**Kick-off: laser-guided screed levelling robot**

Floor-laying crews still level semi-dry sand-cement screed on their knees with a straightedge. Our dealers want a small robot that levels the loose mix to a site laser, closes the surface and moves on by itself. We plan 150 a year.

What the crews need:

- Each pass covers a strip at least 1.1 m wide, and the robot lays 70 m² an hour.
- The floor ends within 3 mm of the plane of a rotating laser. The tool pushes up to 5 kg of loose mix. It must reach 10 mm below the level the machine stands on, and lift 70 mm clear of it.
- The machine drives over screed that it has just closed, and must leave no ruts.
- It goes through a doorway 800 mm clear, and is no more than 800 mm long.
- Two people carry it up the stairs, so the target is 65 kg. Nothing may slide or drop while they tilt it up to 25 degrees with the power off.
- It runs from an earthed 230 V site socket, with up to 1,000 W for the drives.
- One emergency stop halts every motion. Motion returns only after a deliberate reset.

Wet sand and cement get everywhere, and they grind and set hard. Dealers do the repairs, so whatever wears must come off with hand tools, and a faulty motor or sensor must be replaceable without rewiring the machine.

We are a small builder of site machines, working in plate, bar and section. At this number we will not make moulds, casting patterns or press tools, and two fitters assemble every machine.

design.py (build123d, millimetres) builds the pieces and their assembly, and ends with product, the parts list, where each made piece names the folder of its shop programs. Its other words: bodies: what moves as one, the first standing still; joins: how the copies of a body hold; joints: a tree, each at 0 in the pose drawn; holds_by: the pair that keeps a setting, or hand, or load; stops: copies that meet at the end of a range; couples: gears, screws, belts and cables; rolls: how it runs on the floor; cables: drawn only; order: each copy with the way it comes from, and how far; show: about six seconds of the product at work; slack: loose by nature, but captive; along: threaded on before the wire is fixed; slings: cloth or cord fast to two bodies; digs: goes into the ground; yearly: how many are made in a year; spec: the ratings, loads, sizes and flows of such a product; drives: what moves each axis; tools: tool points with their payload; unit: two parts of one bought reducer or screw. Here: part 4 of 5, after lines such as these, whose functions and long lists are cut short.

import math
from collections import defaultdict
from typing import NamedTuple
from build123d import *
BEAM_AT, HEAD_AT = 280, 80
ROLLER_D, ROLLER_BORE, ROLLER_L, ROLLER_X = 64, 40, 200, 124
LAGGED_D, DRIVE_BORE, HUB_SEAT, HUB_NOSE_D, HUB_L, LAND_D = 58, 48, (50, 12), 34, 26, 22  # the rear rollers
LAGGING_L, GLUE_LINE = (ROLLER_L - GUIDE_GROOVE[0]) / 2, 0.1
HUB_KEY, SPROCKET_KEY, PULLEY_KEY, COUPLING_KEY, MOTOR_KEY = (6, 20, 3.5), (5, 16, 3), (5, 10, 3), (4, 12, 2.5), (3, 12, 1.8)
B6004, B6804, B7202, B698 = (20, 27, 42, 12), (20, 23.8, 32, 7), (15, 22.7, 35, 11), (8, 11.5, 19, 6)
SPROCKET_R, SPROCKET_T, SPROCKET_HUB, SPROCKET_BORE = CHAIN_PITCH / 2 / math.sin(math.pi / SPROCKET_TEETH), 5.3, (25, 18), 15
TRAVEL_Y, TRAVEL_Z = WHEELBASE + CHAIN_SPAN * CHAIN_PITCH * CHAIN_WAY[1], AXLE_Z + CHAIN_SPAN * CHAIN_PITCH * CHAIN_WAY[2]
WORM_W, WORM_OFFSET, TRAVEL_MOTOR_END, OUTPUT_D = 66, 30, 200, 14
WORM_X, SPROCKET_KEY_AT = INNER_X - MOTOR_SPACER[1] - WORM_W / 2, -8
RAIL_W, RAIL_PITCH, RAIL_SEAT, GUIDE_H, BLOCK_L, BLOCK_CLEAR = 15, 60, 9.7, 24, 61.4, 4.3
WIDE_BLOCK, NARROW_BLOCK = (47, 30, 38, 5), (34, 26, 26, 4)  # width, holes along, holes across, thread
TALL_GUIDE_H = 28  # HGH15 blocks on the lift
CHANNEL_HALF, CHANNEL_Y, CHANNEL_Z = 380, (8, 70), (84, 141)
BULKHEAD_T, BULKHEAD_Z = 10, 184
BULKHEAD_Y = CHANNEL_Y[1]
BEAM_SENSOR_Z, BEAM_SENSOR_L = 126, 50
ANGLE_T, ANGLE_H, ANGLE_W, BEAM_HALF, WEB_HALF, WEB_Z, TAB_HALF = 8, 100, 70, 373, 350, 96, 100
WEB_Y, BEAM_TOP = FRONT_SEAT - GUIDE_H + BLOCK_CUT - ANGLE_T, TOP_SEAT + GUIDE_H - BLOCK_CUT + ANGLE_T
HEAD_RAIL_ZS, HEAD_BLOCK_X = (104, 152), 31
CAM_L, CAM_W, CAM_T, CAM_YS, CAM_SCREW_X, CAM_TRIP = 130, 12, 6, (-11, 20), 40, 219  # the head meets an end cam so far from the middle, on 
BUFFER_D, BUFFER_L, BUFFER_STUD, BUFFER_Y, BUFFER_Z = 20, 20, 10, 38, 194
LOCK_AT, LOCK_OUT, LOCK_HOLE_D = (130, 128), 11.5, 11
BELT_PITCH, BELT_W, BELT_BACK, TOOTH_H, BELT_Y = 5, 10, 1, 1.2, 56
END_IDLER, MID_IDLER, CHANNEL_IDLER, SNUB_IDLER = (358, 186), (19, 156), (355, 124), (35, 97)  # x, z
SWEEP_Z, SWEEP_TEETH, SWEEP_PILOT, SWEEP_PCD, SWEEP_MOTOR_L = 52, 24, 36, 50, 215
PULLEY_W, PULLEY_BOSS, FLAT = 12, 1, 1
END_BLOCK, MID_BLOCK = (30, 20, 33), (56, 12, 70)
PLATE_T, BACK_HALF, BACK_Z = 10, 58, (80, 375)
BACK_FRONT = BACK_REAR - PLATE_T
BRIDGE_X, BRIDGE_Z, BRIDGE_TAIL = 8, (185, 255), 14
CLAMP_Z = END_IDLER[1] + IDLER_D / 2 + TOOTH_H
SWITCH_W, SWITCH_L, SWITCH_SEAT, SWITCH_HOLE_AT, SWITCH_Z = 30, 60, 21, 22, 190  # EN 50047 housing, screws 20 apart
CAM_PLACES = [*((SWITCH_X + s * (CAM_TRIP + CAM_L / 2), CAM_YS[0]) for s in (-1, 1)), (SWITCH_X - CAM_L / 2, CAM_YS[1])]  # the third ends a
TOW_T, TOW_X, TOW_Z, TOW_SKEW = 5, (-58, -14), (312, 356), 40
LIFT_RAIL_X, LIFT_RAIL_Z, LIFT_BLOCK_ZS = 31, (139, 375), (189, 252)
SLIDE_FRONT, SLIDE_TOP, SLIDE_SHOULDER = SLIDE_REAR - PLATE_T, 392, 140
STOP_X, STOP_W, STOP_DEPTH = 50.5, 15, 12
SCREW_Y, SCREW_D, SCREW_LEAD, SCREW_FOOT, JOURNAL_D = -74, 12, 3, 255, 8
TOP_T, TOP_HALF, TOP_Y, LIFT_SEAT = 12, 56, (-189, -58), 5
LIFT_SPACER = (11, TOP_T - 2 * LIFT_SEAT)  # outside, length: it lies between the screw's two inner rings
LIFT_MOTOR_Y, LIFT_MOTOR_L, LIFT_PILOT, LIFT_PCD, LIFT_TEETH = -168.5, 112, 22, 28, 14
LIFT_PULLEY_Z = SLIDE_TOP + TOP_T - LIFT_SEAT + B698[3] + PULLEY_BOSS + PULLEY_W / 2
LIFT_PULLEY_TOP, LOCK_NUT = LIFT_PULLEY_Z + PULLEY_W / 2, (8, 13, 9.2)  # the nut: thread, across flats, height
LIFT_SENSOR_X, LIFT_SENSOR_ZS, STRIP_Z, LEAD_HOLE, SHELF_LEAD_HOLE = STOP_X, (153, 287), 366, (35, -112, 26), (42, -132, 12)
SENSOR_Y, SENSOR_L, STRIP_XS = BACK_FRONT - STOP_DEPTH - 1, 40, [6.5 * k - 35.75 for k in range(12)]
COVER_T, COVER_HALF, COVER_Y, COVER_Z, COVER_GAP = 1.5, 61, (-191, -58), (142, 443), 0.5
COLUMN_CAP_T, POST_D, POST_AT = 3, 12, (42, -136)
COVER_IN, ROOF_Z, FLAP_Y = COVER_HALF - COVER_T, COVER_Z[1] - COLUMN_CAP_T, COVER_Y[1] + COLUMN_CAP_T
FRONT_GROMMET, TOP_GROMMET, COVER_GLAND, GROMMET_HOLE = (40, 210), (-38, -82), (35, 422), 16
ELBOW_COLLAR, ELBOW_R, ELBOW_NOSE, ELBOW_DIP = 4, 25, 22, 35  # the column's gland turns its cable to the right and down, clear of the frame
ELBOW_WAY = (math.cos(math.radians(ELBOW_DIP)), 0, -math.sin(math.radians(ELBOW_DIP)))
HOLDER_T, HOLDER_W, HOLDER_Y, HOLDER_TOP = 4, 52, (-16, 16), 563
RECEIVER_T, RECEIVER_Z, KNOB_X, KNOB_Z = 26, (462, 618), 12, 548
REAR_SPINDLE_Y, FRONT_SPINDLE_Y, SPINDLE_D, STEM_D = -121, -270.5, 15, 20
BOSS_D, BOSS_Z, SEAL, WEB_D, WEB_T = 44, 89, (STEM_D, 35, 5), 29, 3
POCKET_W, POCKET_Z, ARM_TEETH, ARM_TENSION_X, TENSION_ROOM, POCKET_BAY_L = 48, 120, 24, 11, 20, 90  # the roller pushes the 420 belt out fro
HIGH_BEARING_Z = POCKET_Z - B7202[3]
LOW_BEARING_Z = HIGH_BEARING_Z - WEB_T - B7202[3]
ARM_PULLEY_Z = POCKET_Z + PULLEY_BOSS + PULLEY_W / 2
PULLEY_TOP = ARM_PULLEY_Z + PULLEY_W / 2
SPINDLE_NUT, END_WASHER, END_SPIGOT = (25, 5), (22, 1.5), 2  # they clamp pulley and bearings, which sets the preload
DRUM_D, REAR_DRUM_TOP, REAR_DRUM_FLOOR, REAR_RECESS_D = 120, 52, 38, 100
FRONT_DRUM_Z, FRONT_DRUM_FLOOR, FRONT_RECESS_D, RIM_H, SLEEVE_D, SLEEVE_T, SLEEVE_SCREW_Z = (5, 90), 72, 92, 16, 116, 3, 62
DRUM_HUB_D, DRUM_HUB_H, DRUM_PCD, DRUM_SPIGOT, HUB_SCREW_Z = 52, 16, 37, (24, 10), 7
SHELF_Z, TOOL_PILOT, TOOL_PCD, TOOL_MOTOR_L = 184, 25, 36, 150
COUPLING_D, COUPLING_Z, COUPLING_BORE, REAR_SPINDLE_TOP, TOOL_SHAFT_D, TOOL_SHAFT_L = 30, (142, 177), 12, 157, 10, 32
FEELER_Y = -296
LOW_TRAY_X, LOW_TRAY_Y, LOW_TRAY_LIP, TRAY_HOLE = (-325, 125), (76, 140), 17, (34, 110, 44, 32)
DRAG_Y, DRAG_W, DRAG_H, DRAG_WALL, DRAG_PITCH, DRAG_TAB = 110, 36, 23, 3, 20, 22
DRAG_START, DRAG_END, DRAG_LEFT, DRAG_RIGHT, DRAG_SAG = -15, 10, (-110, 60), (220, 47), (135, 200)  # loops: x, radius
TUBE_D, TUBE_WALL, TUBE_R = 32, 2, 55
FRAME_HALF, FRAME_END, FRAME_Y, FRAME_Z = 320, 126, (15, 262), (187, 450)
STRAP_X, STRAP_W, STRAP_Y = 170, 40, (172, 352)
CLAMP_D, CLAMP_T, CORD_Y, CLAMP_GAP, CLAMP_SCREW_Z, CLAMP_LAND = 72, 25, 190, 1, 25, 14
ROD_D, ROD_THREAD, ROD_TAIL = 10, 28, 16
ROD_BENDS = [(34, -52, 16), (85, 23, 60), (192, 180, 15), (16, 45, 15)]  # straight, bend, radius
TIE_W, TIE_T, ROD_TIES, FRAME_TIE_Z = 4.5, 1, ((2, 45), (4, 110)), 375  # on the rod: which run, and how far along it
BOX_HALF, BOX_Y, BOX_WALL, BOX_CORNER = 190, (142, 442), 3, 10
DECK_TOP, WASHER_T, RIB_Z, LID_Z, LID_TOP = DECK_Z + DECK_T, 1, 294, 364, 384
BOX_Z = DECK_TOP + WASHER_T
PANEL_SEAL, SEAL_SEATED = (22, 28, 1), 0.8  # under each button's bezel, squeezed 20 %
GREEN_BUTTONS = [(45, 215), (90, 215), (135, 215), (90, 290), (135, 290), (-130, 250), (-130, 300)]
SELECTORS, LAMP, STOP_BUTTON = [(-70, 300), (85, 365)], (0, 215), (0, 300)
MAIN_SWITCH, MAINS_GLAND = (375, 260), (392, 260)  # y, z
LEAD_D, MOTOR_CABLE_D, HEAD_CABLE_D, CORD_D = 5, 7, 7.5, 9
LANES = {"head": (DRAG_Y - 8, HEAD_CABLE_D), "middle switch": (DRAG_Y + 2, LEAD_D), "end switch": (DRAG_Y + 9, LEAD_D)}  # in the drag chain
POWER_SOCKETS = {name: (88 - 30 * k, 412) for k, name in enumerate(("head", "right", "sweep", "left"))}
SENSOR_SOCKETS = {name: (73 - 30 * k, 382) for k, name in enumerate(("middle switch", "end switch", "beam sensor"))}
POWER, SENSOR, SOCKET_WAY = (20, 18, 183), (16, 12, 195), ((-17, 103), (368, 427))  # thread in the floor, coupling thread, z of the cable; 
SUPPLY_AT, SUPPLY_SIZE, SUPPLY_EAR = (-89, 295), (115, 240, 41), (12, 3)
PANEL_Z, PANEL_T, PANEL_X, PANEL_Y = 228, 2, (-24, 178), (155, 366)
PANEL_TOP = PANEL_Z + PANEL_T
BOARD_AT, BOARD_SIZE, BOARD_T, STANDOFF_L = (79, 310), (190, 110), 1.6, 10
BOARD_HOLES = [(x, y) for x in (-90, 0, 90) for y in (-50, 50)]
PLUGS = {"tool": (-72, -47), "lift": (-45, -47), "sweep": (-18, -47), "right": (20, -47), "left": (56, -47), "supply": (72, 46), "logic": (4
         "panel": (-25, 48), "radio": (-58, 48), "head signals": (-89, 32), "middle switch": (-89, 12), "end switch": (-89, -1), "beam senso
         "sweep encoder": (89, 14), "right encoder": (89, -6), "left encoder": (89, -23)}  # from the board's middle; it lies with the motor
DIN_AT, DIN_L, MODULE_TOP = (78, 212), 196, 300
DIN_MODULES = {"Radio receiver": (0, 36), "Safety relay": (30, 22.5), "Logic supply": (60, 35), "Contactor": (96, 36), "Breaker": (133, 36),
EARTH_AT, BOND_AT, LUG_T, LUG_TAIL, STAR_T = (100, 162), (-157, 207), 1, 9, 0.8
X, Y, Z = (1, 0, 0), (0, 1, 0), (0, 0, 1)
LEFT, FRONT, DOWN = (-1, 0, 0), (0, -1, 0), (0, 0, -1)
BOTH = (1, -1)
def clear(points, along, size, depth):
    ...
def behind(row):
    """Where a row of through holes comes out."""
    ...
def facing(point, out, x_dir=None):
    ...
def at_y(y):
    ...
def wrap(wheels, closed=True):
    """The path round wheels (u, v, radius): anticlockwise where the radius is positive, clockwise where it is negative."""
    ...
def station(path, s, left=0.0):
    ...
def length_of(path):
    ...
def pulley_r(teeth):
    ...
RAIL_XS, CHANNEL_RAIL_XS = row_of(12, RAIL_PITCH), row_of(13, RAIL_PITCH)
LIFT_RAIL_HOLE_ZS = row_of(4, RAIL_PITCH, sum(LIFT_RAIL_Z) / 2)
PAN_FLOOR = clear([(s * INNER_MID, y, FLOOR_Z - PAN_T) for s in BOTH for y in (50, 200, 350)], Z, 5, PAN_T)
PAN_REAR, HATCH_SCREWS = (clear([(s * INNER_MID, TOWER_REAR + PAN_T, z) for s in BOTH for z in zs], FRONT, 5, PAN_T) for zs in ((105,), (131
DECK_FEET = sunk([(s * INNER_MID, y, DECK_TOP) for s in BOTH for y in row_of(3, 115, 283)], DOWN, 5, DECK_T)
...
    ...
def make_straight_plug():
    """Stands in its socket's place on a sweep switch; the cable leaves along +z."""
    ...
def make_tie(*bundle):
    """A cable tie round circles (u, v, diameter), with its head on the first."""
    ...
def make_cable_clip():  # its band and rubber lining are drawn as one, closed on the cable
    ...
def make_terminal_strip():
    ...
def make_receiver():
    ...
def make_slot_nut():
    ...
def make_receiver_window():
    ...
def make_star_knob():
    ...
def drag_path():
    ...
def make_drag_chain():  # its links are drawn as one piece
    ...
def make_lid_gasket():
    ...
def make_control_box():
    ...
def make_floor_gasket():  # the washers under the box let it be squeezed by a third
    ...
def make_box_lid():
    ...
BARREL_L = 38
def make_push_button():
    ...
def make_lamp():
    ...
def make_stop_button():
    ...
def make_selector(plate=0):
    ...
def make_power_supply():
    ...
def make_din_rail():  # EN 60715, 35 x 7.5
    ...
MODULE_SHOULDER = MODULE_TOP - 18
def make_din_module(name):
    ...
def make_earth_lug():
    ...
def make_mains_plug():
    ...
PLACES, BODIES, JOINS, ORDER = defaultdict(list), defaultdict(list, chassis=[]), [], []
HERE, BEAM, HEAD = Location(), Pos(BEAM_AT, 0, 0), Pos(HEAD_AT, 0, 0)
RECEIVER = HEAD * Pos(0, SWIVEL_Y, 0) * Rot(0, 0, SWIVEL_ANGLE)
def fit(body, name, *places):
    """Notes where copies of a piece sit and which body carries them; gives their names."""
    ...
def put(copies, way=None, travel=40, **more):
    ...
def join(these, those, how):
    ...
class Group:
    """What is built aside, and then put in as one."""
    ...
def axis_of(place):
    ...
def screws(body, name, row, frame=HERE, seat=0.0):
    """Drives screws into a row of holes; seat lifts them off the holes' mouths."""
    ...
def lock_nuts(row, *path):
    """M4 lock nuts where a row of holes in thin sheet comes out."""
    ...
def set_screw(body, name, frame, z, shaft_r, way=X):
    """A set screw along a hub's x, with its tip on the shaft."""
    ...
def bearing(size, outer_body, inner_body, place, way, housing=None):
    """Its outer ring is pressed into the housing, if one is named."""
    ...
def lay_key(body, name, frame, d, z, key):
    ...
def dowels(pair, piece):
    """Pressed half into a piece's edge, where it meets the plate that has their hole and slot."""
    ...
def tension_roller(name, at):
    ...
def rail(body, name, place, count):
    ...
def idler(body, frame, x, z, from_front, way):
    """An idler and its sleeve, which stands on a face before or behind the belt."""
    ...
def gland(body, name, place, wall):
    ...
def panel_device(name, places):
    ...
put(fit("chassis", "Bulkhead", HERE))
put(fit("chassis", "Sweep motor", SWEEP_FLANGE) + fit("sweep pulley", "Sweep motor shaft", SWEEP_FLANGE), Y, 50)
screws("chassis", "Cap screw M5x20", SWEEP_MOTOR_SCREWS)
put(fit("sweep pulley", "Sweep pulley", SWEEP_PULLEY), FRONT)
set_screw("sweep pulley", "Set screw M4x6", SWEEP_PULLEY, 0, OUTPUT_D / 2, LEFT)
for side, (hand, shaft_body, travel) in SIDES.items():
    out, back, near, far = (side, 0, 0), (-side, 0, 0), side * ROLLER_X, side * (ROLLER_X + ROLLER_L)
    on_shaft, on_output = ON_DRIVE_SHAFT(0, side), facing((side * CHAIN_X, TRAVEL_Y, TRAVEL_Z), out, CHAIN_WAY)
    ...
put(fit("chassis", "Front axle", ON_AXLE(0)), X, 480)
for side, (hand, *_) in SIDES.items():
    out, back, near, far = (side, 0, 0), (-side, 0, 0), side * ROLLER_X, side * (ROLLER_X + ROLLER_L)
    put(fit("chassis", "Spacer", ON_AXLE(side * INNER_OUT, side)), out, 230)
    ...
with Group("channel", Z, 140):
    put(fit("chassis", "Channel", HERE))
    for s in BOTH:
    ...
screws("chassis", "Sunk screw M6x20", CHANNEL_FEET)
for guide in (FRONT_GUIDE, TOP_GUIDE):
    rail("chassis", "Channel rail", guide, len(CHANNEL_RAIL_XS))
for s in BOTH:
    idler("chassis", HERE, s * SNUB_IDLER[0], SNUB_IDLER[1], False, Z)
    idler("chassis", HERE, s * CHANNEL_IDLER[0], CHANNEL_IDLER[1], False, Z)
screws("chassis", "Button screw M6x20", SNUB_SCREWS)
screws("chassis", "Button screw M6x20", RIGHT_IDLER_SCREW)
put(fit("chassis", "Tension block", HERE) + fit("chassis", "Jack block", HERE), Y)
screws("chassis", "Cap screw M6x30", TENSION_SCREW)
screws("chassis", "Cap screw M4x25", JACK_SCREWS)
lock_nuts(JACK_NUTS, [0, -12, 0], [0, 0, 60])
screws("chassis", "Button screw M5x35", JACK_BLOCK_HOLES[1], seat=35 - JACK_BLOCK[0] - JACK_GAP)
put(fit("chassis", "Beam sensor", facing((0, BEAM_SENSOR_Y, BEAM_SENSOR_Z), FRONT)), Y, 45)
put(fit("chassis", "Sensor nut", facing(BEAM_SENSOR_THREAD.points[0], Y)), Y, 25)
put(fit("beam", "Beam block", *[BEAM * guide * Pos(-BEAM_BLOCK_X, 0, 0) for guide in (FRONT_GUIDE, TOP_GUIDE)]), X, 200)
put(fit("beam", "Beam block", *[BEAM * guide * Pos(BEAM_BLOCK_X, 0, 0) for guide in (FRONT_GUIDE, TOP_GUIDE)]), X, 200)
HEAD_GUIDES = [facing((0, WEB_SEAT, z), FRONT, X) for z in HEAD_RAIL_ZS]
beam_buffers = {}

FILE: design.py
with Group("beam", Z, 140):
    put(fit("beam", "Beam", BEAM))
    screws("beam", "Button screw M5x25", PAD_SCREWS, BEAM)
    screws("beam", "Set screw M10x40", LOCK_SCREW, BEAM, LOCK_OUT)
    put(fit("beam", "Pad spring", *[BEAM * facing(p, Y) for p in behind(PAD_SCREWS)]), Y, 25)
    drag_pad, = put(fit("beam", "Drag pad", BEAM), Y, 15)
    with Group("middle idlers", DOWN, 40):
        idler_block, = put(fit("beam", "Idler block", BEAM))
        for s in BOTH:
            idler("beam", BEAM, s * MID_IDLER[0], MID_IDLER[1], True, Y)
        screws("beam", "Button screw M6x20", MID_BLOCK_HOLES[0], BEAM)
    screws("beam", "Button screw M5x16", MID_BLOCK_SCREWS, BEAM)
    for s in BOTH:
        end = BEAM * Pos(s * END_IDLER[0], 0, 0)
        put(fit("beam", "End block", end), Z)
        idler("beam", end, 0, END_IDLER[1], True, Y)
        screws("beam", "Cap screw M6x30", END_BLOCK_HOLES[0], end)
        beam_buffers[s], = put(fit("beam", "Buffer", end * facing((-s * END_BLOCK[0] / 2, BUFFER_Y, BUFFER_Z), (-s, 0, 0))), (-s, 0, 0))
    screws("beam", "Button screw M6x20", END_BLOCK_SCREWS, BEAM)
    for x, y in CAM_PLACES:
        put(fit("beam", "Cam strip", BEAM * Pos(x, y, BEAM_TOP)), Z)
        screws("beam", "Sunk screw M4x12", CAM_HOLES[0], BEAM * Pos(x, y, BEAM_TOP))
    for guide in HEAD_GUIDES:
        rail("beam", "Beam rail", BEAM * guide, len(RAIL_XS))
screws("beam", "Button screw M5x16", BEAM_FRONT_SCREWS, BEAM)
screws("beam", "Button screw M5x16", BEAM_TOP_SCREWS, BEAM)
put(fit("chassis", "Sweep belt", at_y(BELT_Y).location), in_place="threaded")
put(fit("chassis", "Belly pan", HERE), path=[[0, 6, 0], [0, 0, -220]])
screws("chassis", "Button screw M5x10", PAN_FLOOR)
screws("chassis", "Button screw M5x10", PAN_REAR)

# Trays
put(fit("chassis", "Lower tray", HERE), Z, 20)
screws("chassis", "Button screw M4x10", TRAY_FEET)
put(fit("chassis", "Tray grommet", HERE), Z, 20)
put(fit("chassis", "Upper tray", HERE), Z, 30)
screws("chassis", "Button screw M4x10", LEG_SCREWS)
lock_nuts(LEG_NUTS, [0, 80, 0], [0, 0, 120])

# Carriage
LIFT_GUIDES = [facing((s * LIFT_RAIL_X, BACK_FRONT, 0), FRONT, Z) for s in BOTH]
SWEEP_SWITCHES = [HEAD * Plane(origin=(BRIDGE_X, y, SWITCH_Z), x_dir=Y, z_dir=X).location for y in CAM_YS]
SWITCH_SCREWS = clear([(x, y, SWITCH_SEAT) for x, y in SWITCH_HOLES], DOWN, 4, SWITCH_SEAT)
SWITCH_GLAND = facing((0, SWITCH_L, SWITCH_W / 2), Y)
for s in BOTH:
    put(fit("head", "Head block", *[HEAD * guide * Pos(s * HEAD_BLOCK_X, 0, 0) for guide in HEAD_GUIDES]), LEFT, 260)
with Group("carriage", Z, 140):
    put(fit("head", "Back plate", HEAD))
    put(fit("head", "Bridge", HEAD), Y)
    screws("head", "Sunk screw M5x20", BRIDGE_SCREWS, HEAD)
    for place in SWEEP_SWITCHES:
        put(fit("head", "Sweep switch", place), X)
        screws("head", "Cap screw M4x30", SWITCH_SCREWS, place)
        put(fit("head", "Sensor socket", place * SWITCH_GLAND), Z)  # in the thread for a gland
    put(fit("head", "Clamp cap", HEAD), DOWN)
    screws("head", "Cap screw M5x20", TAIL_SCREWS, HEAD)
    for guide in LIFT_GUIDES:
        rail("head", "Lift rail", HEAD * guide * Pos(sum(LIFT_RAIL_Z) / 2, 0, 0), len(LIFT_RAIL_HOLE_ZS))
screws("head", "Sunk screw M4x14", CARRIAGE_SCREWS, HEAD)
feet = put(fit("head", "Lift foot", *[HEAD * Pos(s * STOP_X, 0, 0) for s in BOTH]), FRONT)
for s in BOTH:
    screws("head", "Sunk screw M5x20", FOOT_SCREWS, HEAD * Pos(s * STOP_X, 0, 0))
clamp_bar, = put(fit("head", "Clamp bar", HEAD), path=[[0, 0, -3], [150, 0, 0], [0, 60, 0]])
screws("head", "Cap screw M4x16", CLAMP_SCREWS, HEAD)

# Lifting slide with its arm and drives
SPINDLES = {"rear drum": HEAD * Pos(0, REAR_SPINDLE_Y, 0), "front drum": HEAD * Pos(0, FRONT_SPINDLE_Y, 0)}
LIFT_SHAFTS = {"lift screw": HEAD * Pos(0, SCREW_Y, 0), "lift motor": HEAD * Pos(0, LIFT_MOTOR_Y, 0)}
TOOL_FLANGE, FEELER = SPINDLES["rear drum"] * facing((0, 0, SHELF_Z + PLATE_T), DOWN, X), HEAD * Pos(0, FEELER_Y, ARM_LID_TOP)
with Group("slide", Z, 300):
    carrier = put(fit("slide", "Spindle carrier", HEAD))
    dowels(ARM_DOWELS, carrier)
    for (body, place), pulley in zip(SPINDLES.items(), ("Arm pulley", "Plain arm pulley")):
        rings = bearing(7202, "slide", body, place * Pos(0, 0, LOW_BEARING_Z), DOWN, carrier)
        put(fit(body, "Bearing spacer", place * Pos(0, 0, HIGH_BEARING_Z - WEB_T)), Z)
        rings += bearing(7202, "slide", body, place * Pos(0, 0, HIGH_BEARING_Z), Z, carrier)
        join(rings, put(fit(body, f"{body.split()[0].title()} spindle", place), DOWN, 80), "press")
        join(put(fit("slide", "Lip seal", place * Pos(0, 0, BOSS_Z)), DOWN, 70), carrier, "press")  # its rubber case is 0.3 larger than drawn
        lay_key(body, "Pulley key", place, *FRONT_KEYS[0])
        put(fit(body, pulley, place * Pos(0, 0, ARM_PULLEY_Z)), Z, 50)
    put(fit("rear drum", "Spindle nut", SPINDLES["rear drum"] * Pos(0, 0, PULLEY_TOP)), Z)
    put(fit("front drum", "End washer", SPINDLES["front drum"]), Z)
    screws("front drum", "Sunk screw M5x16", END_SCREW, SPINDLES["front drum"])
    tension_roller("arm tension", ARM_TENSION)
    put(fit("slide", "Arm belt", HEAD * Pos(0, 0, ARM_PULLEY_Z)), in_place="wound")  # round the flanged pulley, then down over the plain one
    put(fit("slide", "Tool arm", HEAD), DOWN, 110)
    screws("slide", "Sunk screw M4x10", SHELL_SCREWS, HEAD)
    with Group("slide plate", Y, 40):
        dowels(TOP_DOWELS, put(fit("slide", "Slide plate", HEAD)))
    screws("slide", "Cap screw M6x25", ARM_SCREWS, HEAD)
    put(fit("slide", "Cover stay", HEAD), FRONT)
    screws("slide", "Cap screw M4x20", STAY_SCREW, HEAD)
    lift_blocks = put(fit("slide", "Lift block", *[HEAD * guide * Pos(z, 0, 0) for z in LIFT_BLOCK_ZS for guide in LIFT_GUIDES]), Y)
    screws("slide", "Sunk screw M4x14", LIFT_BLOCK_SCREWS, HEAD)
    lay_key("rear drum", "Coupling key", SPINDLES["rear drum"], *REAR_KEYS[1])
    with Group("tool motor", FRONT, 40):
        dowels(SHELF_DOWELS, put(fit("slide", "Motor shelf", HEAD)))
        tool_shaft = fit("rear drum", "Tool motor shaft", TOOL_FLANGE)
        put(fit("slide", "Tool motor", TOOL_FLANGE) + tool_shaft, Z)
        screws("slide", "Cap screw M4x16", TOOL_MOTOR_SCREWS, HEAD)
    screws("slide", "Cap screw M5x20", SHELF_SCREWS, HEAD)
    coupling = put(fit("rear drum", "Coupling", SPINDLES["rear drum"]), X, 70)
    for name, (_, zs, _), shaft in zip(("Spindle half shell", "Motor half shell"), COUPLING_HUBS, (["Rear spindle-1"], tool_shaft)):
        join(coupling + put(fit("rear drum", name, SPINDLES["rear drum"]), LEFT, 60), shaft, "clamp")
        screws("rear drum", "Cap screw M4x12", half_shell_screws(zs), SPINDLES["rear drum"])
    put(fit("slide", "Lift sensor", *[HEAD * facing((s * LIFT_SENSOR_X, SENSOR_Y, z), Y) for s, z in zip(BOTH, LIFT_SENSOR_ZS)]), FRONT)
    put(fit("slide", "Sensor nut", *[HEAD * facing((s * LIFT_SENSOR_X, SLIDE_FRONT, z), FRONT) for s, z in zip(BOTH, LIFT_SENSOR_ZS)]), FRONT)
    put(fit("slide", "Arm lid", HEAD), FRONT, 220)
    screws("slide", "Button screw M4x12", ARM_LID_SCREWS, HEAD)
    put(fit("slide", "Terminal strip", HEAD), FRONT)
    screws("slide", "Button screw M4x10", STRIP_SCREWS, HEAD)
    with Group("lift drive", Z, 160):
        plate, screw = put(fit("slide", "Top plate", HEAD)), LIFT_SHAFTS["lift screw"]
        rings = bearing(698, "slide", "lift screw", screw * Pos(0, 0, SLIDE_TOP + LIFT_SEAT - B698[3]), DOWN, plate)
        put(fit("lift screw", "Lift spacer", screw * Pos(0, 0, SLIDE_TOP + LIFT_SEAT)), Z)
        rings += bearing(698, "slide", "lift screw", screw * Pos(0, 0, SLIDE_TOP + TOP_T - LIFT_SEAT), Z, plate)
        # The screw is pressed in against a sleeve on the upper inner ring; the spacer backs the lower one, so the balls carry nothing.
        join(rings, put(fit("lift screw", "Lead screw", screw) + fit("head", "Lead nut", HEAD), DOWN)[:1], "press")
        flange = LIFT_SHAFTS["lift motor"] * Pos(0, 0, SLIDE_TOP)
        put(fit("slide", "Lift motor", flange) + fit("lift motor", "Lift motor shaft", flange), DOWN)
        screws("slide", "Button screw M3x16", LIFT_MOTOR_SCREWS, HEAD)
        for (body, place), pulley in zip(LIFT_SHAFTS.items(), ("Lift pulley", "Plain lift pulley")):
            put(fit(body, pulley, place * Pos(0, 0, LIFT_PULLEY_Z)), Z)
        # The nut clamps pulley, inner rings and spacer on the screw's shoulder, and takes the pull when the drums press down
        put(fit("lift screw", "Lock nut", screw * Pos(0, 0, LIFT_PULLEY_TOP)), Z)
        for body, place in LIFT_SHAFTS.items():
            set_screw(body, "Set screw M4x5", place, LIFT_PULLEY_Z, JOURNAL_D / 2 - FLAT)
        tension_roller("lift tension", LIFT_TENSION)
        put(fit("slide", "Lift belt", HEAD * Pos(0, 0, LIFT_PULLEY_Z)), in_place="wound")
        put(fit("slide", "Cap post", *[HEAD * Pos(x, y, 0) for x, y, _ in POST_SCREWS.points]), Z)
        screws("slide", "Cap screw M4x20", POST_SCREWS, HEAD)
    screws("slide", "Cap screw M5x20", TOP_SCREWS, HEAD)
screws("head", "Cap screw M4x16", NUT_SCREWS, HEAD)
top_stops = [put(fit("head", "Top stop", HEAD * Pos(s * STOP_X, 0, 0)), (s, 0, 0))[0] for s in BOTH]
screws("head", "Cap screw M5x20", TOP_STOP_SCREWS, HEAD)
put(fit("head", "Tow arm", HEAD), Y, 20)
screws("head", "Button screw M5x12", TOW_SCREWS, HEAD)

# Drums
for (body, place), floor in zip(SPINDLES.items(), (REAR_DRUM_FLOOR, FRONT_DRUM_FLOOR)):
    with Group(body, DOWN, 75):
        put(fit(body, body.capitalize(), place))
        put(fit(body, "Drum hub", place * Pos(0, 0, floor)), Z)
        screws(body, "Sunk screw M5x30", DRUM_SCREWS, place * Pos(0, 0, floor))
        if body == "front drum":
            put(fit(body, "Drum sleeve", place), DOWN, 80)
            for row in SLEEVE_SCREWS:
                screws(body, "Button screw M6x20", row, place)
    set_screw(body, "Set screw M8x16", place, floor + HUB_SCREW_Z, SPINDLE_D / 2 - FLAT)

# Cap, receiver and cover
COLUMN_GLAND = HEAD * facing((COVER_GLAND[0], FLAP_Y, COVER_GLAND[1]), Y, ELBOW_WAY)
with Group("cap", Z, 80):
    put(fit("slide", "Column cap", HEAD))
    gland("slide", "Elbow gland", COLUMN_GLAND, COLUMN_CAP_T)
    put(fit("slide", "Cap grommet", HEAD * Pos(*TOP_GROMMET, COVER_Z[1])), Z)
    put(fit("swivel", "Swivel", RECEIVER), Z)
    put(fit("swivel", "Wave washer", RECEIVER * Pos(0, 0, ROOF_Z - 0.5)), DOWN)
    put(fit("swivel", "Lock nut", RECEIVER * facing((0, 0, ROOF_Z - 0.5), DOWN)), DOWN)
screws("slide", "Button screw M4x12", ROOF_SCREWS, HEAD)

screws("slide", "Button screw M4x10", FLAP_SCREWS, HEAD)
put(fit("swivel", "Receiver holder", RECEIVER), Z)
screws("swivel", "Button screw M4x10", HOLDER_SCREWS, RECEIVER)
knob = RECEIVER * facing((KNOB_X, HOLDER_Y[0], KNOB_Z), FRONT)
put(fit("receiver", "Receiver", RECEIVER) + fit("receiver", "Receiver window", RECEIVER) + fit("swivel", "Slot nut", RECEIVER), tuple(-c for c in axis_of(knob)), 30)
put(fit("swivel", "Star knob", knob), axis_of(knob))
with Group("cover", FRONT, 150):
    put(fit("slide", "Column cover", HEAD))
    put(fit("slide", "Grommet", HEAD * facing((FRONT_GROMMET[0], COVER_Y[0], FRONT_GROMMET[1]), FRONT)), FRONT)
for row in COVER_HOLES:
    screws("slide", "Button screw M4x8", row, HEAD)
with Group("feeler", Z, 60):
    put(fit("slide", "Feeler switch", FEELER))
    put(fit("slide", f"Gland on {LEAD_D}", FEELER * SWITCH_GLAND), Y, 15)
screws("slide", "Cap screw M4x25", SWITCH_SCREWS, FEELER)

# Chain, frame and deck
put(fit("chassis", "Drag chain", HERE), in_place="wound")  # laid in link by link
screws("chassis", "Button screw M4x10", DRAG_FIXED)
lock_nuts(DRAG_NUTS, [0, 0, -8], [0, 60, 0], [0, 0, 220])
screws("head", "Button screw M4x8", DRAG_TOWED)
put(fit("head", "Straight plug", *[place * SWITCH_GLAND for place in SWEEP_SWITCHES]), Z)
put(fit("head", "Cable clip", HEAD), X)
screws("head", "Button screw M4x10", CLIP_SCREW, HEAD)
with Group("frame", Z, 300):
    tube = put(fit("chassis", "Frame tube", HERE))
    join(put(fit("chassis", "Frame strap", *[Pos(s * STRAP_X, 0, 0) for s in BOTH]), Z), tube, "weld")  # MIG, along both sides of the tube
deck = put(fit("chassis", "Deck", HERE), Z, 100)
screws("chassis", "Sunk screw M5x20", DECK_FEET)
screws("chassis", "Sunk screw M5x12", DECK_STRAPS)
CLAMP_HALVES = [Pos(FRAME_HALF, CORD_Y, FRAME_Z[1]) * Rot(0, angle, 0) for angle in (0, 180)]
with Group("cord arm", LEFT, 60):
    halves = put(fit("chassis", "Cord clamp", CLAMP_HALVES[0]))
    with Group("rod", LEFT, 40):
        rod = put(fit("chassis", "Cord arm", HERE))
        put(fit("chassis", "Rod nut", facing((FRAME_HALF - CLAMP_D / 2, CORD_Y, FRAME_Z[1]), LEFT)), X)
halves = halves + put(fit("chassis", "Cord clamp", CLAMP_HALVES[1]), X)
join(halves, tube, "clamp")
for place in CLAMP_HALVES:
    screws("chassis", "Cap screw M5x30", CORD_CLAMP_SCREW, place)

# Control box
BOARD = Pos(*BOARD_AT, PANEL_Z + STANDOFF_L) * Rot(0, 0, 180)
SOCKETS = [(kind, nut, [facing((x, y, BOX_Z), DOWN, FRONT) for x, y in spots.values()]) for kind, nut, spots in (("Sensor", "Gland nut", SENSOR_SOCKETS), ("Power", "Socket nut", POWER_SOCKETS))]
join(put(fit("chassis", "Floor gasket", HERE), Z), deck, "glue")
put(fit("chassis", "Washer M5", *[Pos(x, y, DECK_TOP) for x, y, _ in BOX_FEET.points]), Z)
with Group("control box", Z, 50):
    put(fit("chassis", "Control box", HERE))
    for kind, nut, places in SOCKETS:
        put(fit("chassis", f"{kind} socket", *places), DOWN, 20)
        put(fit("chassis", nut, *[place * Pos(0, 0, -BOX_WALL) * Rot(180, 0, 90) for place in places]), Z, 15)
    gland("chassis", f"Gland on {CORD_D}", facing((BOX_HALF, *MAINS_GLAND), X), BOX_WALL)
    panel_device("Main switch", [facing((-BOX_HALF, *MAIN_SWITCH), LEFT, Y)])
put(fit("chassis", "Washer M5", *[Pos(p) for p in BOX_FEET.points]), Z)
screws("chassis", "Button screw M5x10", BOX_FEET, seat=WASHER_T)
for kind, _, places in SOCKETS:
    put(fit("chassis", f"{kind} plug", *places), DOWN, 10)
put(fit("chassis", "Tower cover", HERE), Y)
screws("chassis", "Button screw M5x10", HATCH_SCREWS)
# The earth screw bites the deck through its toothed washer, and goes dry into the bare thread of the frame's strap.
put(fit("chassis", "Toothed washer", Pos(*BOND_AT, DECK_TOP)), Z)
put(fit("chassis", "Earth lug", Pos(*BOND_AT, DECK_TOP + STAR_T) * Rot(0, 0, 90)), Z)
screws("chassis", "Button screw M5x16", BOND_SCREW, seat=STAR_T + LUG_T)
put(fit("chassis", "Power supply", HERE), Z, 160)  # on heat paste
screws("chassis", "Button screw M4x8", SUPPLY_SCREWS)
with Group("panel", Z, 150):
    panel = put(fit("chassis", "Mounting panel", HERE))
    join(put(fit("chassis", "Stand-off", *[Pos(p) for p in STANDOFFS.points]), DOWN), panel, "press")
    din_rail = put(fit("chassis", "DIN rail", HERE), Z)
    screws("chassis", "Button screw M4x10", DIN_SCREWS)
    put(fit("chassis", "Earth lug", Pos(*EARTH_AT, PANEL_TOP)), Z)
    screws("chassis", "Button screw M4x10", clear([(*EARTH_AT, PANEL_TOP)], DOWN, 4, 0), seat=LUG_T)
    lock_nuts(PANEL_NUTS, [0, 0, -15])
    for name in DIN_MODULES:
        join(put(fit("chassis", name, HERE), X, 210), din_rail, "clamp")
screws("chassis", "Button screw M4x10", PANEL_SCREWS)
put(fit("chassis", "Controller board", BOARD), Z)
screws("chassis", "Button screw M3x6", clear([(x, y, BOARD_T) for x, y in BOARD_HOLES], DOWN, 3, BOARD_T), BOARD)
with Group("lid", Z, 45):
    put(fit("chassis", "Box lid", HERE))
    put(fit("chassis", "Lid gasket", HERE), DOWN, 10)
    for name, spots in (("Push button", GREEN_BUTTONS), ("Selector", SELECTORS), ("Lamp", [LAMP]), ("Stop button", [STOP_BUTTON])):
        panel_device(name, [Pos(x, y, LID_TOP) for x, y in spots])
screws("chassis", "Cap screw M5x20", LID_SCREWS)
EYE = rod_path()[5].at(0, ROD_BENDS[2][2])[0]
PLUG_AT = (EYE.X, CORD_Y - 28, EYE.Y - 45)
put(fit("plug", "Mains plug", Pos(PLUG_AT)), LEFT, 60)
# Ties bind the cord along the rod and anchor it on the frame's leg, where the site's lead is tied too: the frame takes the pull.
CORD_BESIDE_ROD, CORD_BESIDE_TUBE = (ROD_D + CORD_D) / 2, (TUBE_D + CORD_D) / 2
for run, s in ROD_TIES:
    point, heading = rod_path()[run].at(s)
    join(put(fit("chassis", "Rod tie", facing((point.X, CORD_Y, point.Y), (math.cos(heading), 0, math.sin(heading)), Y)), in_place="tied"), rod, "tie")
join(put(fit("chassis", "Frame tie", Pos(FRAME_HALF, FRAME_Y[1], FRAME_TIE_Z) * Rot(0, 0, 135)), in_place="tied"), tube, "tie")


def placed(name, piece):
    return [place * piece for place in PLACES[name]]


def placed_screws(name):
    kind, _, size = name.split()
    return placed(name, make_screw(kind, *map(int, size[1:].split("x"))))


if __name__ == "__main__":
    assembly = Compound(children=[
        *placed("Bulkhead", make_bulkhead()),  # Bulkhead
        *placed("Sweep motor", make_gear_motor(62, 58, SWEEP_MOTOR_L, SWEEP_PILOT, SWEEP_PCD, 5, OUTPUT_D)),  # Sweep motor
        *placed("Sweep motor shaft", make_motor_shaft(OUTPUT_D, 34, SPROCKET_KEY)),  # Sweep motor shaft
        *placed("Sweep pulley", make_pulley(SWEEP_TEETH, OUTPUT_D, BOTH, SPROCKET_KEY, pulley_thread(SWEEP_TEETH, LEFT))),  # Sweep pulley
        *placed("Inner plate right", make_inner_plate(1)),  # Inner plate right
        *placed("Bearing 6804 outer ring", make_ring(*B6804[1:])),  # Bearing 6804 outer ring
        *placed("Bearing 6804 inner ring", make_ring(B6804[0], B6804[1], B6804[3])),  # Bearing 6804 inner ring
        *placed("Track bar", make_track_bar()),  # Track bar
        *placed("Scraper", make_scraper()),  # Scraper
        *placed("Slide bed", make_slide_bed()),  # Slide bed
        *placed("Travel motor", make_travel_motor()),  # Travel motor
        *placed("Travel motor shaft", make_travel_output()),  # Travel motor shaft
        *placed("Motor sprocket", make_sprocket(OUTPUT_D)),  # Motor sprocket
        *placed("Motor spacer", make_motor_spacer()),  # Motor spacer
        *placed("Washer M6", make_ring(6.4, 12, 1.6)),  # Washer M6
        *placed("Drive shaft", make_drive_shaft()),  # Drive shaft
        *placed("Key", make_key(HUB_KEY)),  # Key
        *placed("Sprocket key", make_key(SPROCKET_KEY)),  # Sprocket key
        *placed("Shaft sprocket", make_sprocket(SPROCKET_BORE)),  # Shaft sprocket
        *placed("Roller chain", make_roller_chain()),  # Roller chain
        *placed("Inner plate left", make_inner_plate(-1)),  # Inner plate left
        *placed("Front axle", make_front_axle()),  # Front axle
        *placed("Spacer", make_spacer()),  # Spacer
        *placed("Roller", make_roller()),  # Roller
        *placed("Drive roller", make_drive_roller()),  # Drive roller
        *placed("Lagging", make_ring(LAGGED_D + GLUE_LINE, ROLLER_D, LAGGING_L)),  # Lagging
        *placed("Roller hub", make_roller_hub()),  # Roller hub
        *placed("Bearing 6004 outer ring", make_ring(*B6004[1:])),  # Bearing 6004 outer ring
        *placed("Bearing 6004 inner ring", make_ring(B6004[0], B6004[1], B6004[3])),  # Bearing 6004 inner ring
        *placed("Travel belt", make_track()),  # Travel belt
        *placed("Axle cap", make_axle_cap()),  # Axle cap
        *placed("Side plate right", make_side_plate(1)),  # Side plate right
        *placed("Bearing cap", make_bearing_cap()),  # Bearing cap
        *placed("Side plate left", make_side_plate(-1)),  # Side plate left
        *placed("Channel", make_channel()),  # Channel
        *placed("Channel rail", make_rail(2 * CHANNEL_HALF, len(CHANNEL_RAIL_XS))),  # Channel rail
        *placed("Tension block", make_tension_block()),  # Tension block
        *placed("Jack block", make_jack_block()),  # Jack block
        *placed("Beam sensor", make_sensor(BEAM_SENSOR_L)),  # Beam sensor
        *placed("Idler sleeve", make_idler_sleeve()),  # Idler sleeve
        *placed("Idler", make_idler()),  # Idler
        *placed("Beam block", make_guide_block(WIDE_BLOCK, GUIDE_H)),  # Beam block
        *placed("Rail stop", make_rail_stop()),  # Rail stop
        *placed("Buffer", make_buffer()),  # Buffer
        *placed("Beam", make_beam()),  # Beam
        *placed("Drag pad", make_drag_pad()),  # Drag pad
        *placed("Pad spring", make_pad_spring()),  # Pad spring
        *placed("Idler block", make_idler_block()),  # Idler block
        *placed("End block", make_end_block()),  # End block
        *placed("Cam strip", make_cam_strip()),  # Cam strip
        *placed("Beam rail", make_rail(2 * WEB_HALF, len(RAIL_XS))),  # Beam rail
        *placed("Sweep belt", make_sweep_belt()),  # Sweep belt
        *placed("Belly pan", make_belly_pan()),  # Belly pan
        *placed("Tower cover", make_tower_cover()),  # Tower cover
        *placed("Head block", make_guide_block(NARROW_BLOCK, GUIDE_H)),  # Head block
        *placed("Back plate", make_back_plate()),  # Back plate
        *placed("Lift foot", make_lift_foot()),  # Lift foot
        *placed("Bridge", make_bridge()),  # Bridge
        *placed("Sweep switch", make_switch_housing(12, SWITCH_Z - BEAM_TOP - CAM_T - 1.5)),  # Sweep switch
        *placed("Gland on 5", make_gland(LEAD_D)),  # Gland on 5
        *placed("Elbow gland", make_elbow_gland()),  # Elbow gland
        *placed("Gland on 9", make_gland(CORD_D)),  # Gland on 9
        *placed("Clamp cap", make_clamp_cap()),  # Clamp cap
        *placed("Lift rail", make_rail(LIFT_RAIL_Z[1] - LIFT_RAIL_Z[0], len(LIFT_RAIL_HOLE_ZS))),  # Lift rail
        *placed("Clamp bar", make_clamp_bar()),  # Clamp bar
        *placed("Tool arm", make_tool_arm()),  # Tool arm
        *placed("Spindle carrier", make_spindle_carrier()),  # Spindle carrier
        *placed("Bearing 7202 outer ring", make_ring(*B7202[1:])),  # Bearing 7202 outer ring
        *placed("Bearing 7202 inner ring", make_ring(B7202[0], B7202[1], B7202[3])),  # Bearing 7202 inner ring
        *placed("Bearing spacer", make_ring(SPINDLE_D + 0.1, 21, WEB_T)),  # Bearing spacer
        *placed("Rear spindle", make_rear_spindle()),  # Rear spindle
        *placed("Pulley key", make_key(PULLEY_KEY)),  # Pulley key
        *placed("Arm pulley", make_pulley(ARM_TEETH, SPINDLE_D, BOTH, PULLEY_KEY)),  # Arm pulley
        *placed("Plain arm pulley", make_pulley(ARM_TEETH, SPINDLE_D, (), PULLEY_KEY)),  # Plain arm pulley
        *placed("Spindle nut", make_ring(SPINDLE_D, *SPINDLE_NUT)),  # Spindle nut
        *placed("End washer", make_end_washer()),  # End washer
        *placed("Front spindle", make_front_spindle()),  # Front spindle
        *placed("Lip seal", make_ring(*SEAL)),  # Lip seal
        *placed("Arm belt", make_arm_belt()),  # Arm belt
        *placed("Eccentric", make_eccentric()),  # Eccentric
        *placed("Tension roller", make_tension_roller()),  # Tension roller
        *placed("Arm lid", make_arm_lid()),  # Arm lid
        *placed("Feeler switch", make_feeler_switch()),  # Feeler switch
        *placed("Slide plate", make_slide_plate()),  # Slide plate
        *placed("Dowel", make_dowel()),  # Dowel
        *placed("Cover stay", make_cover_stay()),  # Cover stay
        *placed("Lift block", make_guide_block(NARROW_BLOCK, TALL_GUIDE_H)),  # Lift block
        *placed("Coupling", make_coupling()),  # Coupling
        *placed("Spindle half shell", make_half_shell(*COUPLING_HUBS[0])),  # Spindle half shell
        *placed("Motor half shell", make_half_shell(*COUPLING_HUBS[1])),  # Motor half shell
        *placed("Coupling key", make_key(COUPLING_KEY)),  # Coupling key
        *placed("Motor shelf", make_motor_shelf()),  # Motor shelf
        *placed("Tool motor", make_gear_motor(48, 46, TOOL_MOTOR_L, TOOL_PILOT, TOOL_PCD, 4, TOOL_SHAFT_D)),  # Tool motor
        *placed("Tool motor shaft", make_motor_shaft(TOOL_SHAFT_D, TOOL_SHAFT_L, MOTOR_KEY)),  # Tool motor shaft
        *placed("Lift sensor", make_sensor(SENSOR_L)),  # Lift sensor
        *placed("Sensor nut", make_nut(8, 13, 4)),  # Sensor nut
        *placed("Terminal strip", make_terminal_strip()),  # Terminal strip
        *placed("Top plate", make_top_plate()),  # Top plate
        *placed("Bearing 698 outer ring", make_ring(*B698[1:])),  # Bearing 698 outer ring
        *placed("Bearing 698 inner ring", make_ring(B698[0], B698[1], B698[3])),  # Bearing 698 inner ring
        *placed("Lift spacer", make_ring(JOURNAL_D + 0.1, *LIFT_SPACER)),  # Lift spacer
        *placed("Lead screw", make_lead_screw()),  # Lead screw
        *placed("Lead nut", make_lead_nut()),  # Lead nut
        *placed("Lift motor", make_gear_motor(36, 35, LIFT_MOTOR_L, LIFT_PILOT, LIFT_PCD, 3, JOURNAL_D)),  # Lift motor
        *placed("Lift motor shaft", make_motor_shaft(JOURNAL_D, 28)),  # Lift motor shaft
        *placed("Lift pulley", make_pulley(LIFT_TEETH, JOURNAL_D, BOTH, None, pulley_thread(LIFT_TEETH))),  # Lift pulley
        *placed("Plain lift pulley", make_pulley(LIFT_TEETH, JOURNAL_D, (), None, pulley_thread(LIFT_TEETH))),  # Plain lift pulley
        *placed("Cap post", make_cap_post()),  # Cap post
        *placed("Lift belt", make_lift_belt()),  # Lift belt
        *placed("Top stop", make_top_stop()),  # Top stop
        *placed("Tow arm", make_tow_arm()),  # Tow arm
        *placed("Drum hub", make_drum_hub()),  # Drum hub
        *placed("Rear drum", make_rear_drum()),  # Rear drum
        *placed("Front drum", make_front_drum()),  # Front drum
        *placed("Drum sleeve", make_drum_sleeve()),  # Drum sleeve
        *placed("Column cover", make_column_cover()),  # Column cover
        *placed("Column cap", make_column_cap()),  # Column cap
        *placed("Gland nut", make_nut(16, 22, 5)),  # Gland nut
        *placed("Grommet", make_grommet(LEAD_D, COVER_T)),  # Grommet
        *placed("Cap grommet", make_grommet(4, COLUMN_CAP_T)),  # Cap grommet
        *placed("Swivel", make_swivel()),  # Swivel
        *placed("Wave washer", make_ring(8.4, 16, 0.5)),  # Wave washer
        *placed("Lock nut", make_nut(*LOCK_NUT)),  # Lock nut
        *placed("Receiver holder", make_receiver_holder()),  # Receiver holder
        *placed("Receiver", make_receiver()),  # Receiver
        *placed("Receiver window", make_receiver_window()),  # Receiver window
        *placed("Slot nut", make_slot_nut()),  # Slot nut
        *placed("Star knob", make_star_knob()),  # Star knob
        *placed("Lower tray", make_lower_tray()),  # Lower tray
        *placed("Tray grommet", make_tray_grommet()),  # Tray grommet
        *placed("Upper tray", make_upper_tray()),  # Upper tray
        *placed("Drag chain", make_drag_chain()),  # Drag chain
        *placed("Cable clip", make_cable_clip()),  # Cable clip
        *placed("Frame tube", make_frame_tube()),  # Frame tube
        *placed("Frame strap", make_frame_strap()),  # Frame strap
        *placed("Deck", make_deck()),  # Deck
        *placed("Cord clamp", make_cord_clamp()),  # Cord clamp
        *placed("Cord arm", make_cord_arm()),  # Cord arm
        *placed("Rod nut", make_nut(ROD_D, 16, 5)),  # Rod nut
        *placed("Rod tie", make_tie((0, 0, ROD_D), (CORD_BESIDE_ROD, 0, CORD_D))),  # Rod tie
        *placed("Frame tie", make_tie((0, 0, TUBE_D), (CORD_BESIDE_TUBE, 0, CORD_D))),  # Frame tie
        *placed("Lock nut M4", make_nut(4, 7, 5)),  # Lock nut M4
        *placed("Control box", make_control_box()),  # Control box
        *placed("Floor gasket", make_floor_gasket()),  # Floor gasket
        *placed("Power socket", make_socket(*POWER)),  # Power socket
        *placed("Sensor socket", make_socket(*SENSOR)),  # Sensor socket
        *placed("Socket nut", make_nut(POWER[0], 24, 5)),  # Socket nut
        *placed("Power plug", make_plug(*POWER)),  # Power plug
        *placed("Sensor plug", make_plug(*SENSOR)),  # Sensor plug
        *placed("Straight plug", make_straight_plug()),  # Straight plug
        *placed("Main switch", make_selector(48)),  # Main switch
        *placed("Panel seal", make_ring(*PANEL_SEAL)),  # Panel seal
        *placed("Panel nut", make_nut(22, 27, 6)),  # Panel nut
        *placed("Washer M5", make_ring(5.3, 10, WASHER_T)),  # Washer M5
        *placed("Toothed washer", make_ring(5.3, 10, STAR_T)),  # Toothed washer
        *placed("Mounting panel", make_mounting_panel()),  # Mounting panel
        *placed("Stand-off", make_ring(3, 4.2, STANDOFF_L)),  # Stand-off
        *placed("Power supply", make_power_supply()),  # Power supply
        *placed("DIN rail", make_din_rail()),  # DIN rail
        *placed("Logic supply", make_din_module("Logic supply")),  # Logic supply
        *placed("Safety relay", make_din_module("Safety relay")),  # Safety relay
        *placed("Radio receiver", make_din_module("Radio receiver")),  # Radio receiver
        *placed("Contactor", make_din_module("Contactor")),  # Contactor
        *placed("Breaker", make_din_module("Breaker")),  # Breaker
        *placed("Mains terminal", make_din_module("Mains terminal")),  # Mains terminal
        *placed("Earth lug", make_earth_lug()),  # Earth lug
        *placed("Controller board", make_controller_board()),  # Controller board
        *placed("Box lid", make_box_lid()),  # Box lid
        *placed("Lid gasket", make_lid_gasket()),  # Lid gasket
        *placed("Push button", make_push_button()),  # Push button
        *placed("Selector", make_selector()),  # Selector
        *placed("Lamp", make_lamp()),  # Lamp
        *placed("Stop button", make_stop_button()),  # Stop button
        *placed("Mains plug", make_mains_plug()),  # Mains plug
        *placed_screws("Cap screw M5x20"),  # Cap screw M5x20
        *placed_screws("Set screw M4x6"),  # Set screw M4x6
        *placed_screws("Button screw M6x20"),  # Button screw M6x20
        *placed_screws("Sunk screw M5x20"),  # Sunk screw M5x20
        *placed_screws("Set screw M5x5"),  # Set screw M5x5
        *placed_screws("Cap screw M6x55"),  # Cap screw M6x55
        *placed_screws("Cap screw M6x40"),  # Cap screw M6x40
        *placed_screws("Sunk screw M6x20"),  # Sunk screw M6x20
        *placed_screws("Set screw M6x16"),  # Set screw M6x16
        *placed_screws("Button screw M5x16"),  # Button screw M5x16
        *placed_screws("Cap screw M4x16"),  # Cap screw M4x16
        *placed_screws("Cap screw M6x30"),  # Cap screw M6x30
        *placed_screws("Cap screw M4x25"),  # Cap screw M4x25
        *placed_screws("Button screw M5x35"),  # Button screw M5x35
        *placed_screws("Button screw M5x25"),  # Button screw M5x25
        *placed_screws("Sunk screw M4x12"),  # Sunk screw M4x12
        *placed_screws("Button screw M5x10"),  # Button screw M5x10
        *placed_screws("Button screw M4x10"),  # Button screw M4x10
        *placed_screws("Cap screw M4x30"),  # Cap screw M4x30
        *placed_screws("Sunk screw M4x14"),  # Sunk screw M4x14
        *placed_screws("Sunk screw M5x16"),  # Sunk screw M5x16
        *placed_screws("Cap screw M5x16"),  # Cap screw M5x16
        *placed_screws("Sunk screw M4x10"),  # Sunk screw M4x10
        *placed_screws("Cap screw M6x25"),  # Cap screw M6x25
        *placed_screws("Cap screw M4x20"),  # Cap screw M4x20
        *placed_screws("Cap screw M4x12"),  # Cap screw M4x12
        *placed_screws("Button screw M4x12"),  # Button screw M4x12
        *placed_screws("Button screw M3x16"),  # Button screw M3x16
        *placed_screws("Set screw M4x5"),  # Set screw M4x5
        *placed_screws("Button screw M5x12"),  # Button screw M5x12
        *placed_screws("Sunk screw M5x30"),  # Sunk screw M5x30

        *placed_screws("Set screw M8x16"),  # Set screw M8x16
        *placed_screws("Set screw M10x40"),  # Set screw M10x40
        *placed_screws("Button screw M4x8"),  # Button screw M4x8
        *placed_screws("Sunk screw M5x12"),  # Sunk screw M5x12
        *placed_screws("Cap screw M5x30"),  # Cap screw M5x30
        *placed_screws("Button screw M3x6"),  # Button screw M3x6
    ])


# ---------------------------------------------------------------- cables

def cable(d, finish, body, *corners, bend=None):
    """A cable through its corners, each rounded to the bend radius; a body's name among them holds for the corners after it."""
    marks = []
    for corner in corners:
        if isinstance(corner, str):
            body = corner
        else:
            marks.append((body, Vector(corner)))
    ways = [(b - a).normalized() for (_, a), (_, b) in zip(marks, marks[1:])]
    through = [(marks[0][0], marks[0][1], ways[0])]
    for (body, p), before, after in zip(marks[1:], ways, ways[1:]):
        back = (bend or 3.5 * d) * math.tan(math.radians(before.get_angle(after)) / 2)
        through += [(body, p - before * back, before), (body, p + after * back, after)] if back > 0.5 else [(body, p, after)]
    through.append((marks[-1][0], marks[-1][1], ways[-1]))
    kept = [t for t, before in zip(through, [None, *through]) if not before or (t[1] - before[1]).dot(t[2]) > 1]
    return {"d": d, "finish": finish, "through": [[body, [round(c, 2) for c in p], [round(c, 3) for c in way]] for body, p, way in kept]}


def jumper(d, colour, start, end, over=316, via=()):
    """A lead inside the box, from one terminal up, across and down to another."""
    return cable(d, f"{colour} plastic", "chassis", start, *[(*p[:2], over) for p in (start, *via, end)], end)


def along(body, path, y, step):
    marks = [station(path, length_of(path) * k / step) for k in range(step + 1)]
    return [[body, [round(p.X, 2), y, round(p.Y, 2)], [round(math.cos(a), 3), 0, round(math.sin(a), 3)]] for p, a in marks]


def on_head(x, y, z):
    return (HEAD_AT + x, y, z)


def nose(name):
    """Where a cable leaves its plug under the box."""
    (x, y), size = (POWER_SOCKETS[name], POWER) if name in POWER_SOCKETS else (SENSOR_SOCKETS[name], SENSOR)
    return (x, y - PLUG_NOSE + 4, size[2])


def head_cable(finish, name, *tail, aside=()):
    """From its plug forward under the deck, up through the lower tray, along the drag chain, and on from the tow arm."""
    (y, d), low, (x, _, z) = LANES[name], DRAG_LOW_Z + DRAG_H / 2, (aside or [nose(name)])[-1]
    start = cable(d, finish, "chassis", nose(name), *aside, (x, y, z), (TRAY_HOLE[0] + 8, y, z), (TRAY_HOLE[0] - 8, y, low), (DRAG_START + 5, y, low), bend=3 * d + 1)
    end = cable(d, finish, "head", (DRAG_END - 5, y, DRAG_TOP), (tail[0][0], y, DRAG_TOP), *tail, bend=3 * d + 2)
    return {**start, "through": start["through"] + along("chassis", drag_path(), y, 40)[1:-1] + end["through"]}


def sweep_cord():
    path, through = wrap(SWEEP_WHEELS), [["head", [HEAD_AT, BELT_Y, CLAMP_Z + BELT_BACK / 2], LEFT]]
    for k, body in zip((1, 3, 5, 7), ("beam", "beam", "chassis", "chassis")):
        through += along(body, [path[k]._replace(start=path[k].at(0, -BELT_BACK / 2)[0], radius=path[k].radius + BELT_BACK / 2, length=path[k].length * (1 + BELT_BACK / 2 / path[k].radius))], BELT_Y, 4)
    return {"d": 0.5, "finish": "white plastic", "through": through + [["sweep pulley", [-pulley_r(SWEEP_TEETH) - BELT_BACK / 2, BELT_Y, SWEEP_Z], DOWN]]}


plug = lambda name, dx=0: tuple((BOARD * Pos(PLUGS[name][0] + dx, PLUGS[name][1], BOARD_T + 11)).position)
module = lambda name, dx, end: (DIN_MODULES[name][0] + dx, DIN_AT[1] + end * 32, MODULE_SHOULDER)
supply = lambda k: (SUPPLY_AT[0] + 13 * (k - 3), SUPPLY_AT[1] - SUPPLY_SIZE[1] / 2 + SUPPLY_EAR[0] + 9, DECK_TOP + 22)
inlet = lambda name, dx=0: (nose(name)[0] + dx, nose(name)[1] + PLUG_NOSE - 4, BOX_Z + 10)
strip = lambda k, side: on_head(STRIP_XS[k], SLIDE_FRONT - 11, STRIP_Z + side * 8)
main_switch = lambda dy: (-BOX_HALF + BARREL_L - 5, MAIN_SWITCH[0] + dy, MAIN_SWITCH[1] + 9)
button = lambda x, y: (x, y, LID_TOP + SEAL_SEATED - BARREL_L)
EARTH, BOND = (EARTH_AT[0] - LUG_TAIL, EARTH_AT[1], PANEL_TOP + LUG_T), (BOND_AT[0], BOND_AT[1] - LUG_TAIL, DECK_TOP + STAR_T + LUG_T)
RECEIVER_SIDE = lambda out, z: tuple((RECEIVER * Pos(-HOLDER_W / 2 - out, 0, z)).position)
TRAVEL_CAP = lambda side, z=TRAVEL_Z + WORM_OFFSET + 23: (side * WORM_X, TRAVEL_Y - TRAVEL_MOTOR_END + 12, z)
SWEEP_CAP = (0, BULKHEAD_Y + BULKHEAD_T + SWEEP_MOTOR_L - 12, SWEEP_Z + 26)
FEELER_GLAND = (0, FEELER_Y + SWITCH_L, ARM_LID_TOP + SWITCH_W / 2)
DRAG_TOP, LOOP_Y = TOW_Z[1] + DRAG_H / 2, FLAP_Y + ELBOW_COLLAR + ELBOW_R  # the column's loop rises in front of the frame
FROM_ELBOW = lambda out: tuple(Vector(on_head(COVER_GLAND[0], LOOP_Y, COVER_GLAND[1])) + Vector(ELBOW_WAY) * out)
ON_TOW_ARM, DROP_X = TOW_Z[1] + HEAD_CABLE_D / 2, 18  # the head's cable lies across the tow arm, and drops behind the back plate to its clip
TAILS = [("head", "tool", 4), ("head", "lift", 3), ("head", "head signals", 4), *((name, name, 4) for name in ("right", "sweep", "left")),
         *((name, f"{name} encoder", 3) for name in ("right", "sweep", "left")), *((name, name, 3) for name in SENSOR_SOCKETS)]  # socket, the board's plug, diameter
RESET_BUTTON, KEYS = GREEN_BUTTONS[0], [*GREEN_BUTTONS[1:], *SELECTORS]
COMMON = [KEYS[k] for k in (0, 1, 3, 2, 7, 6, 5, 4)]  # one lead loops from screw terminal to screw terminal
ON_ROD = [(point.X, CORD_Y + CORD_BESIDE_ROD, point.Y) for point in (rod_path()[4].at(150)[0], rod_path()[3].at(12)[0], rod_path()[2].at(20)[0])]
ON_LEG = lambda z: (FRAME_HALF - CORD_BESIDE_TUBE * math.sqrt(0.5), FRAME_Y[1] + CORD_BESIDE_TUBE * math.sqrt(0.5), z)
CORD_END = module("Mains terminal", 0, 1)
MAINS_Y = BOX_Y[0] + 14  # the 230 V leads keep to the front and left walls, and the 24 V leads cross high above them
TO_SWITCH = [(-150, MAINS_Y), (-176, 185), (-176, 345)]

# Rails:
#   230 V, 4.8 A at the peak: plug, 3 x 1.5 cord, mains terminal, two-pole main switch, 10 A / 30 mA breaker; from there the logic supply, and through the contactor the drives' supply.
#   Earth: mains terminal, the panel's screw, the supply, and the screw through deck and frame.
#   24 V drives, 42 A: the drives' supply, and on the board a fuse and a current-limited full bridge for each motor. All five limits together are 40 A.
#   24 V logic, 1.5 A: the logic supply; it feeds the board's 5 V converter, sensors, receiver, radio, safety relay and the contactor's coil, and stays on at a stop.
# Loads (rated current, the bridge's limit, fuse):
#   two travel motors 100 W (5 A, 9.9 A, 10 A) and their encoders: right and left bridges, each by its own hybrid cable and socket.
#   sweep motor 120 W (4 A at the rated force, 5.9 A, 7.5 A), its encoder and its brake, which falls without power: sweep bridge and brake switch, by its own hybrid cable and socket.
#   tool motor 100 W (5 A, 11.9 A, 15 A) and lift motor 40 W (2 A, 2.1 A, 3 A): tool and lift bridges, by the head's cable (2 x 1.5 + 2 x 0.5 + 8 x 0.14, TPE chain cable for bends of 5 diameters) through the drag chain to the column's terminal strip.
#   laser receiver, feeler and two lift sensors: inputs, by the same cable; two sweep switches and the beam sensor: inputs, each by its own cable, socket and plug.
#   buttons, selectors, lamp and radio: the panel and radio plugs. The worms and the lead screw lock themselves.
#   stop button: two contacts to the safety relay, which drops the contactor, shuts all five bridges off and lets the brake fall; it closes again only at the reset button, and if the contactor's mirror contact is shut.
# Heat: the drives' supply loses 20 W into the deck at a mean 15 A; the 12 W of bridges, logic and coil warm the box by 9 K.
CABLES = [
    sweep_cord(),
    cable(CORD_D, "grey rubber", "plug", PLUG_AT, "chassis", (EYE.X, PLUG_AT[1], EYE.Y), (EYE.X, CORD_Y + 36, EYE.Y), *ON_ROD, (272, 236, 440), ON_LEG(420), ON_LEG(330),
          (275, MAINS_GLAND[0], 310), (275, *MAINS_GLAND), (150, *MAINS_GLAND), (150, MAINS_GLAND[0], 326), (*CORD_END[:2], 326), CORD_END, bend=27),
    *[lead for colour, k in (("brown", -1), ("blue", 1)) for lead in (
        jumper(2.5, colour, module("Mains terminal", 6 * k, -1), main_switch(4 * k + 2), 296 + 2 * k, [(140, MAINS_Y), *TO_SWITCH]),
        jumper(2.5, colour, main_switch(4 * k - 2), module("Breaker", 9 * k, 1), 312 + 2 * k, [*TO_SWITCH[::-1], (DIN_MODULES["Breaker"][0], MAINS_Y)]),
        jumper(2.5, colour, module("Breaker", 9 * k, -1), module("Contactor", 5 * k - 7, -1), 296 + 2 * k, [(118, MAINS_Y + 8), (98, MAINS_Y + 8)]),
        jumper(2.5, colour, module("Breaker", 9 * k, -1), module("Logic supply", 9 * k, -1), 304 + 2 * k, [(118, MAINS_Y + 8), (78, MAINS_Y + 8)]),
        jumper(2.5, colour, module("Contactor", 5 * k - 7, 1), supply((k + 1) // 2), 312 + 2 * k, [(78, MAINS_Y + 4), (-105, MAINS_Y + 4)]))],
    jumper(2.5, "green", module("Mains terminal", 0, -1), EARTH),
    jumper(2.5, "green", EARTH, supply(2), 308),
    jumper(2.5, "green", EARTH, BOND, 312),
    jumper(5, "red", supply(6), plug("supply", 3.6), 330),
    jumper(5, "black", supply(4), plug("supply", -3.6), 324),
    *[lead for colour, k in (("red", -1), ("black", 1)) for lead in (
        jumper(2, colour, module("Logic supply", 9 * k, 1), plug("logic", 2.5 * k), 308 + 2 * k),
        jumper(1.5, colour, module("Logic supply", 9 * k, 1), module("Safety relay", 8 * k, 1), 304 + 2 * k),
        jumper(1.5, colour, module("Safety relay", 8 * k, -1), module("Contactor", 11 + 3 * k, -1), 330 + 2 * k),
        jumper(1.5, "grey", module("Safety relay", 5 * k, 1), plug("safety", 1.25 * k), 304 + 2 * k))],
    *[jumper(1.5, "yellow", button(STOP_BUTTON[0] + dx, STOP_BUTTON[1]), module("Safety relay", dx, -1), 330) for dx in (-6, -2, 2, 6)],
    jumper(1.5, "yellow", module("Safety relay", -2, 1), button(RESET_BUTTON[0] - 4, RESET_BUTTON[1])),
    jumper(1.5, "yellow", button(RESET_BUTTON[0] + 4, RESET_BUTTON[1]), module("Contactor", 8, 1), 332),
    jumper(1.5, "yellow", module("Contactor", 14, 1), module("Safety relay", 2, 1), 328),
    jumper(4, "grey", module("Radio receiver", 0, 1), plug("radio")),
    *[jumper(1.5, "grey", button(x + 4, y), plug("panel", 2.5 * k - 10), 326) for k, (x, y) in enumerate((*KEYS, LAMP))],
    jumper(1.5, "red", button(LAMP[0] - 4, LAMP[1]), plug("panel", 12.5), 330),
    jumper(1.5, "black", button(COMMON[0][0] - 4, COMMON[0][1]), plug("panel", -12.5), 330),
    *[jumper(1.5, "black", button(x0 - 4, y0), button(x1 - 4, y1), 336) for (x0, y0), (x1, y1) in zip(COMMON, COMMON[1:])],
    *[jumper(d, "grey", inlet(socket_name), plug(name), 276 + 2 * k) for k, (socket_name, name, d) in enumerate(TAILS)],
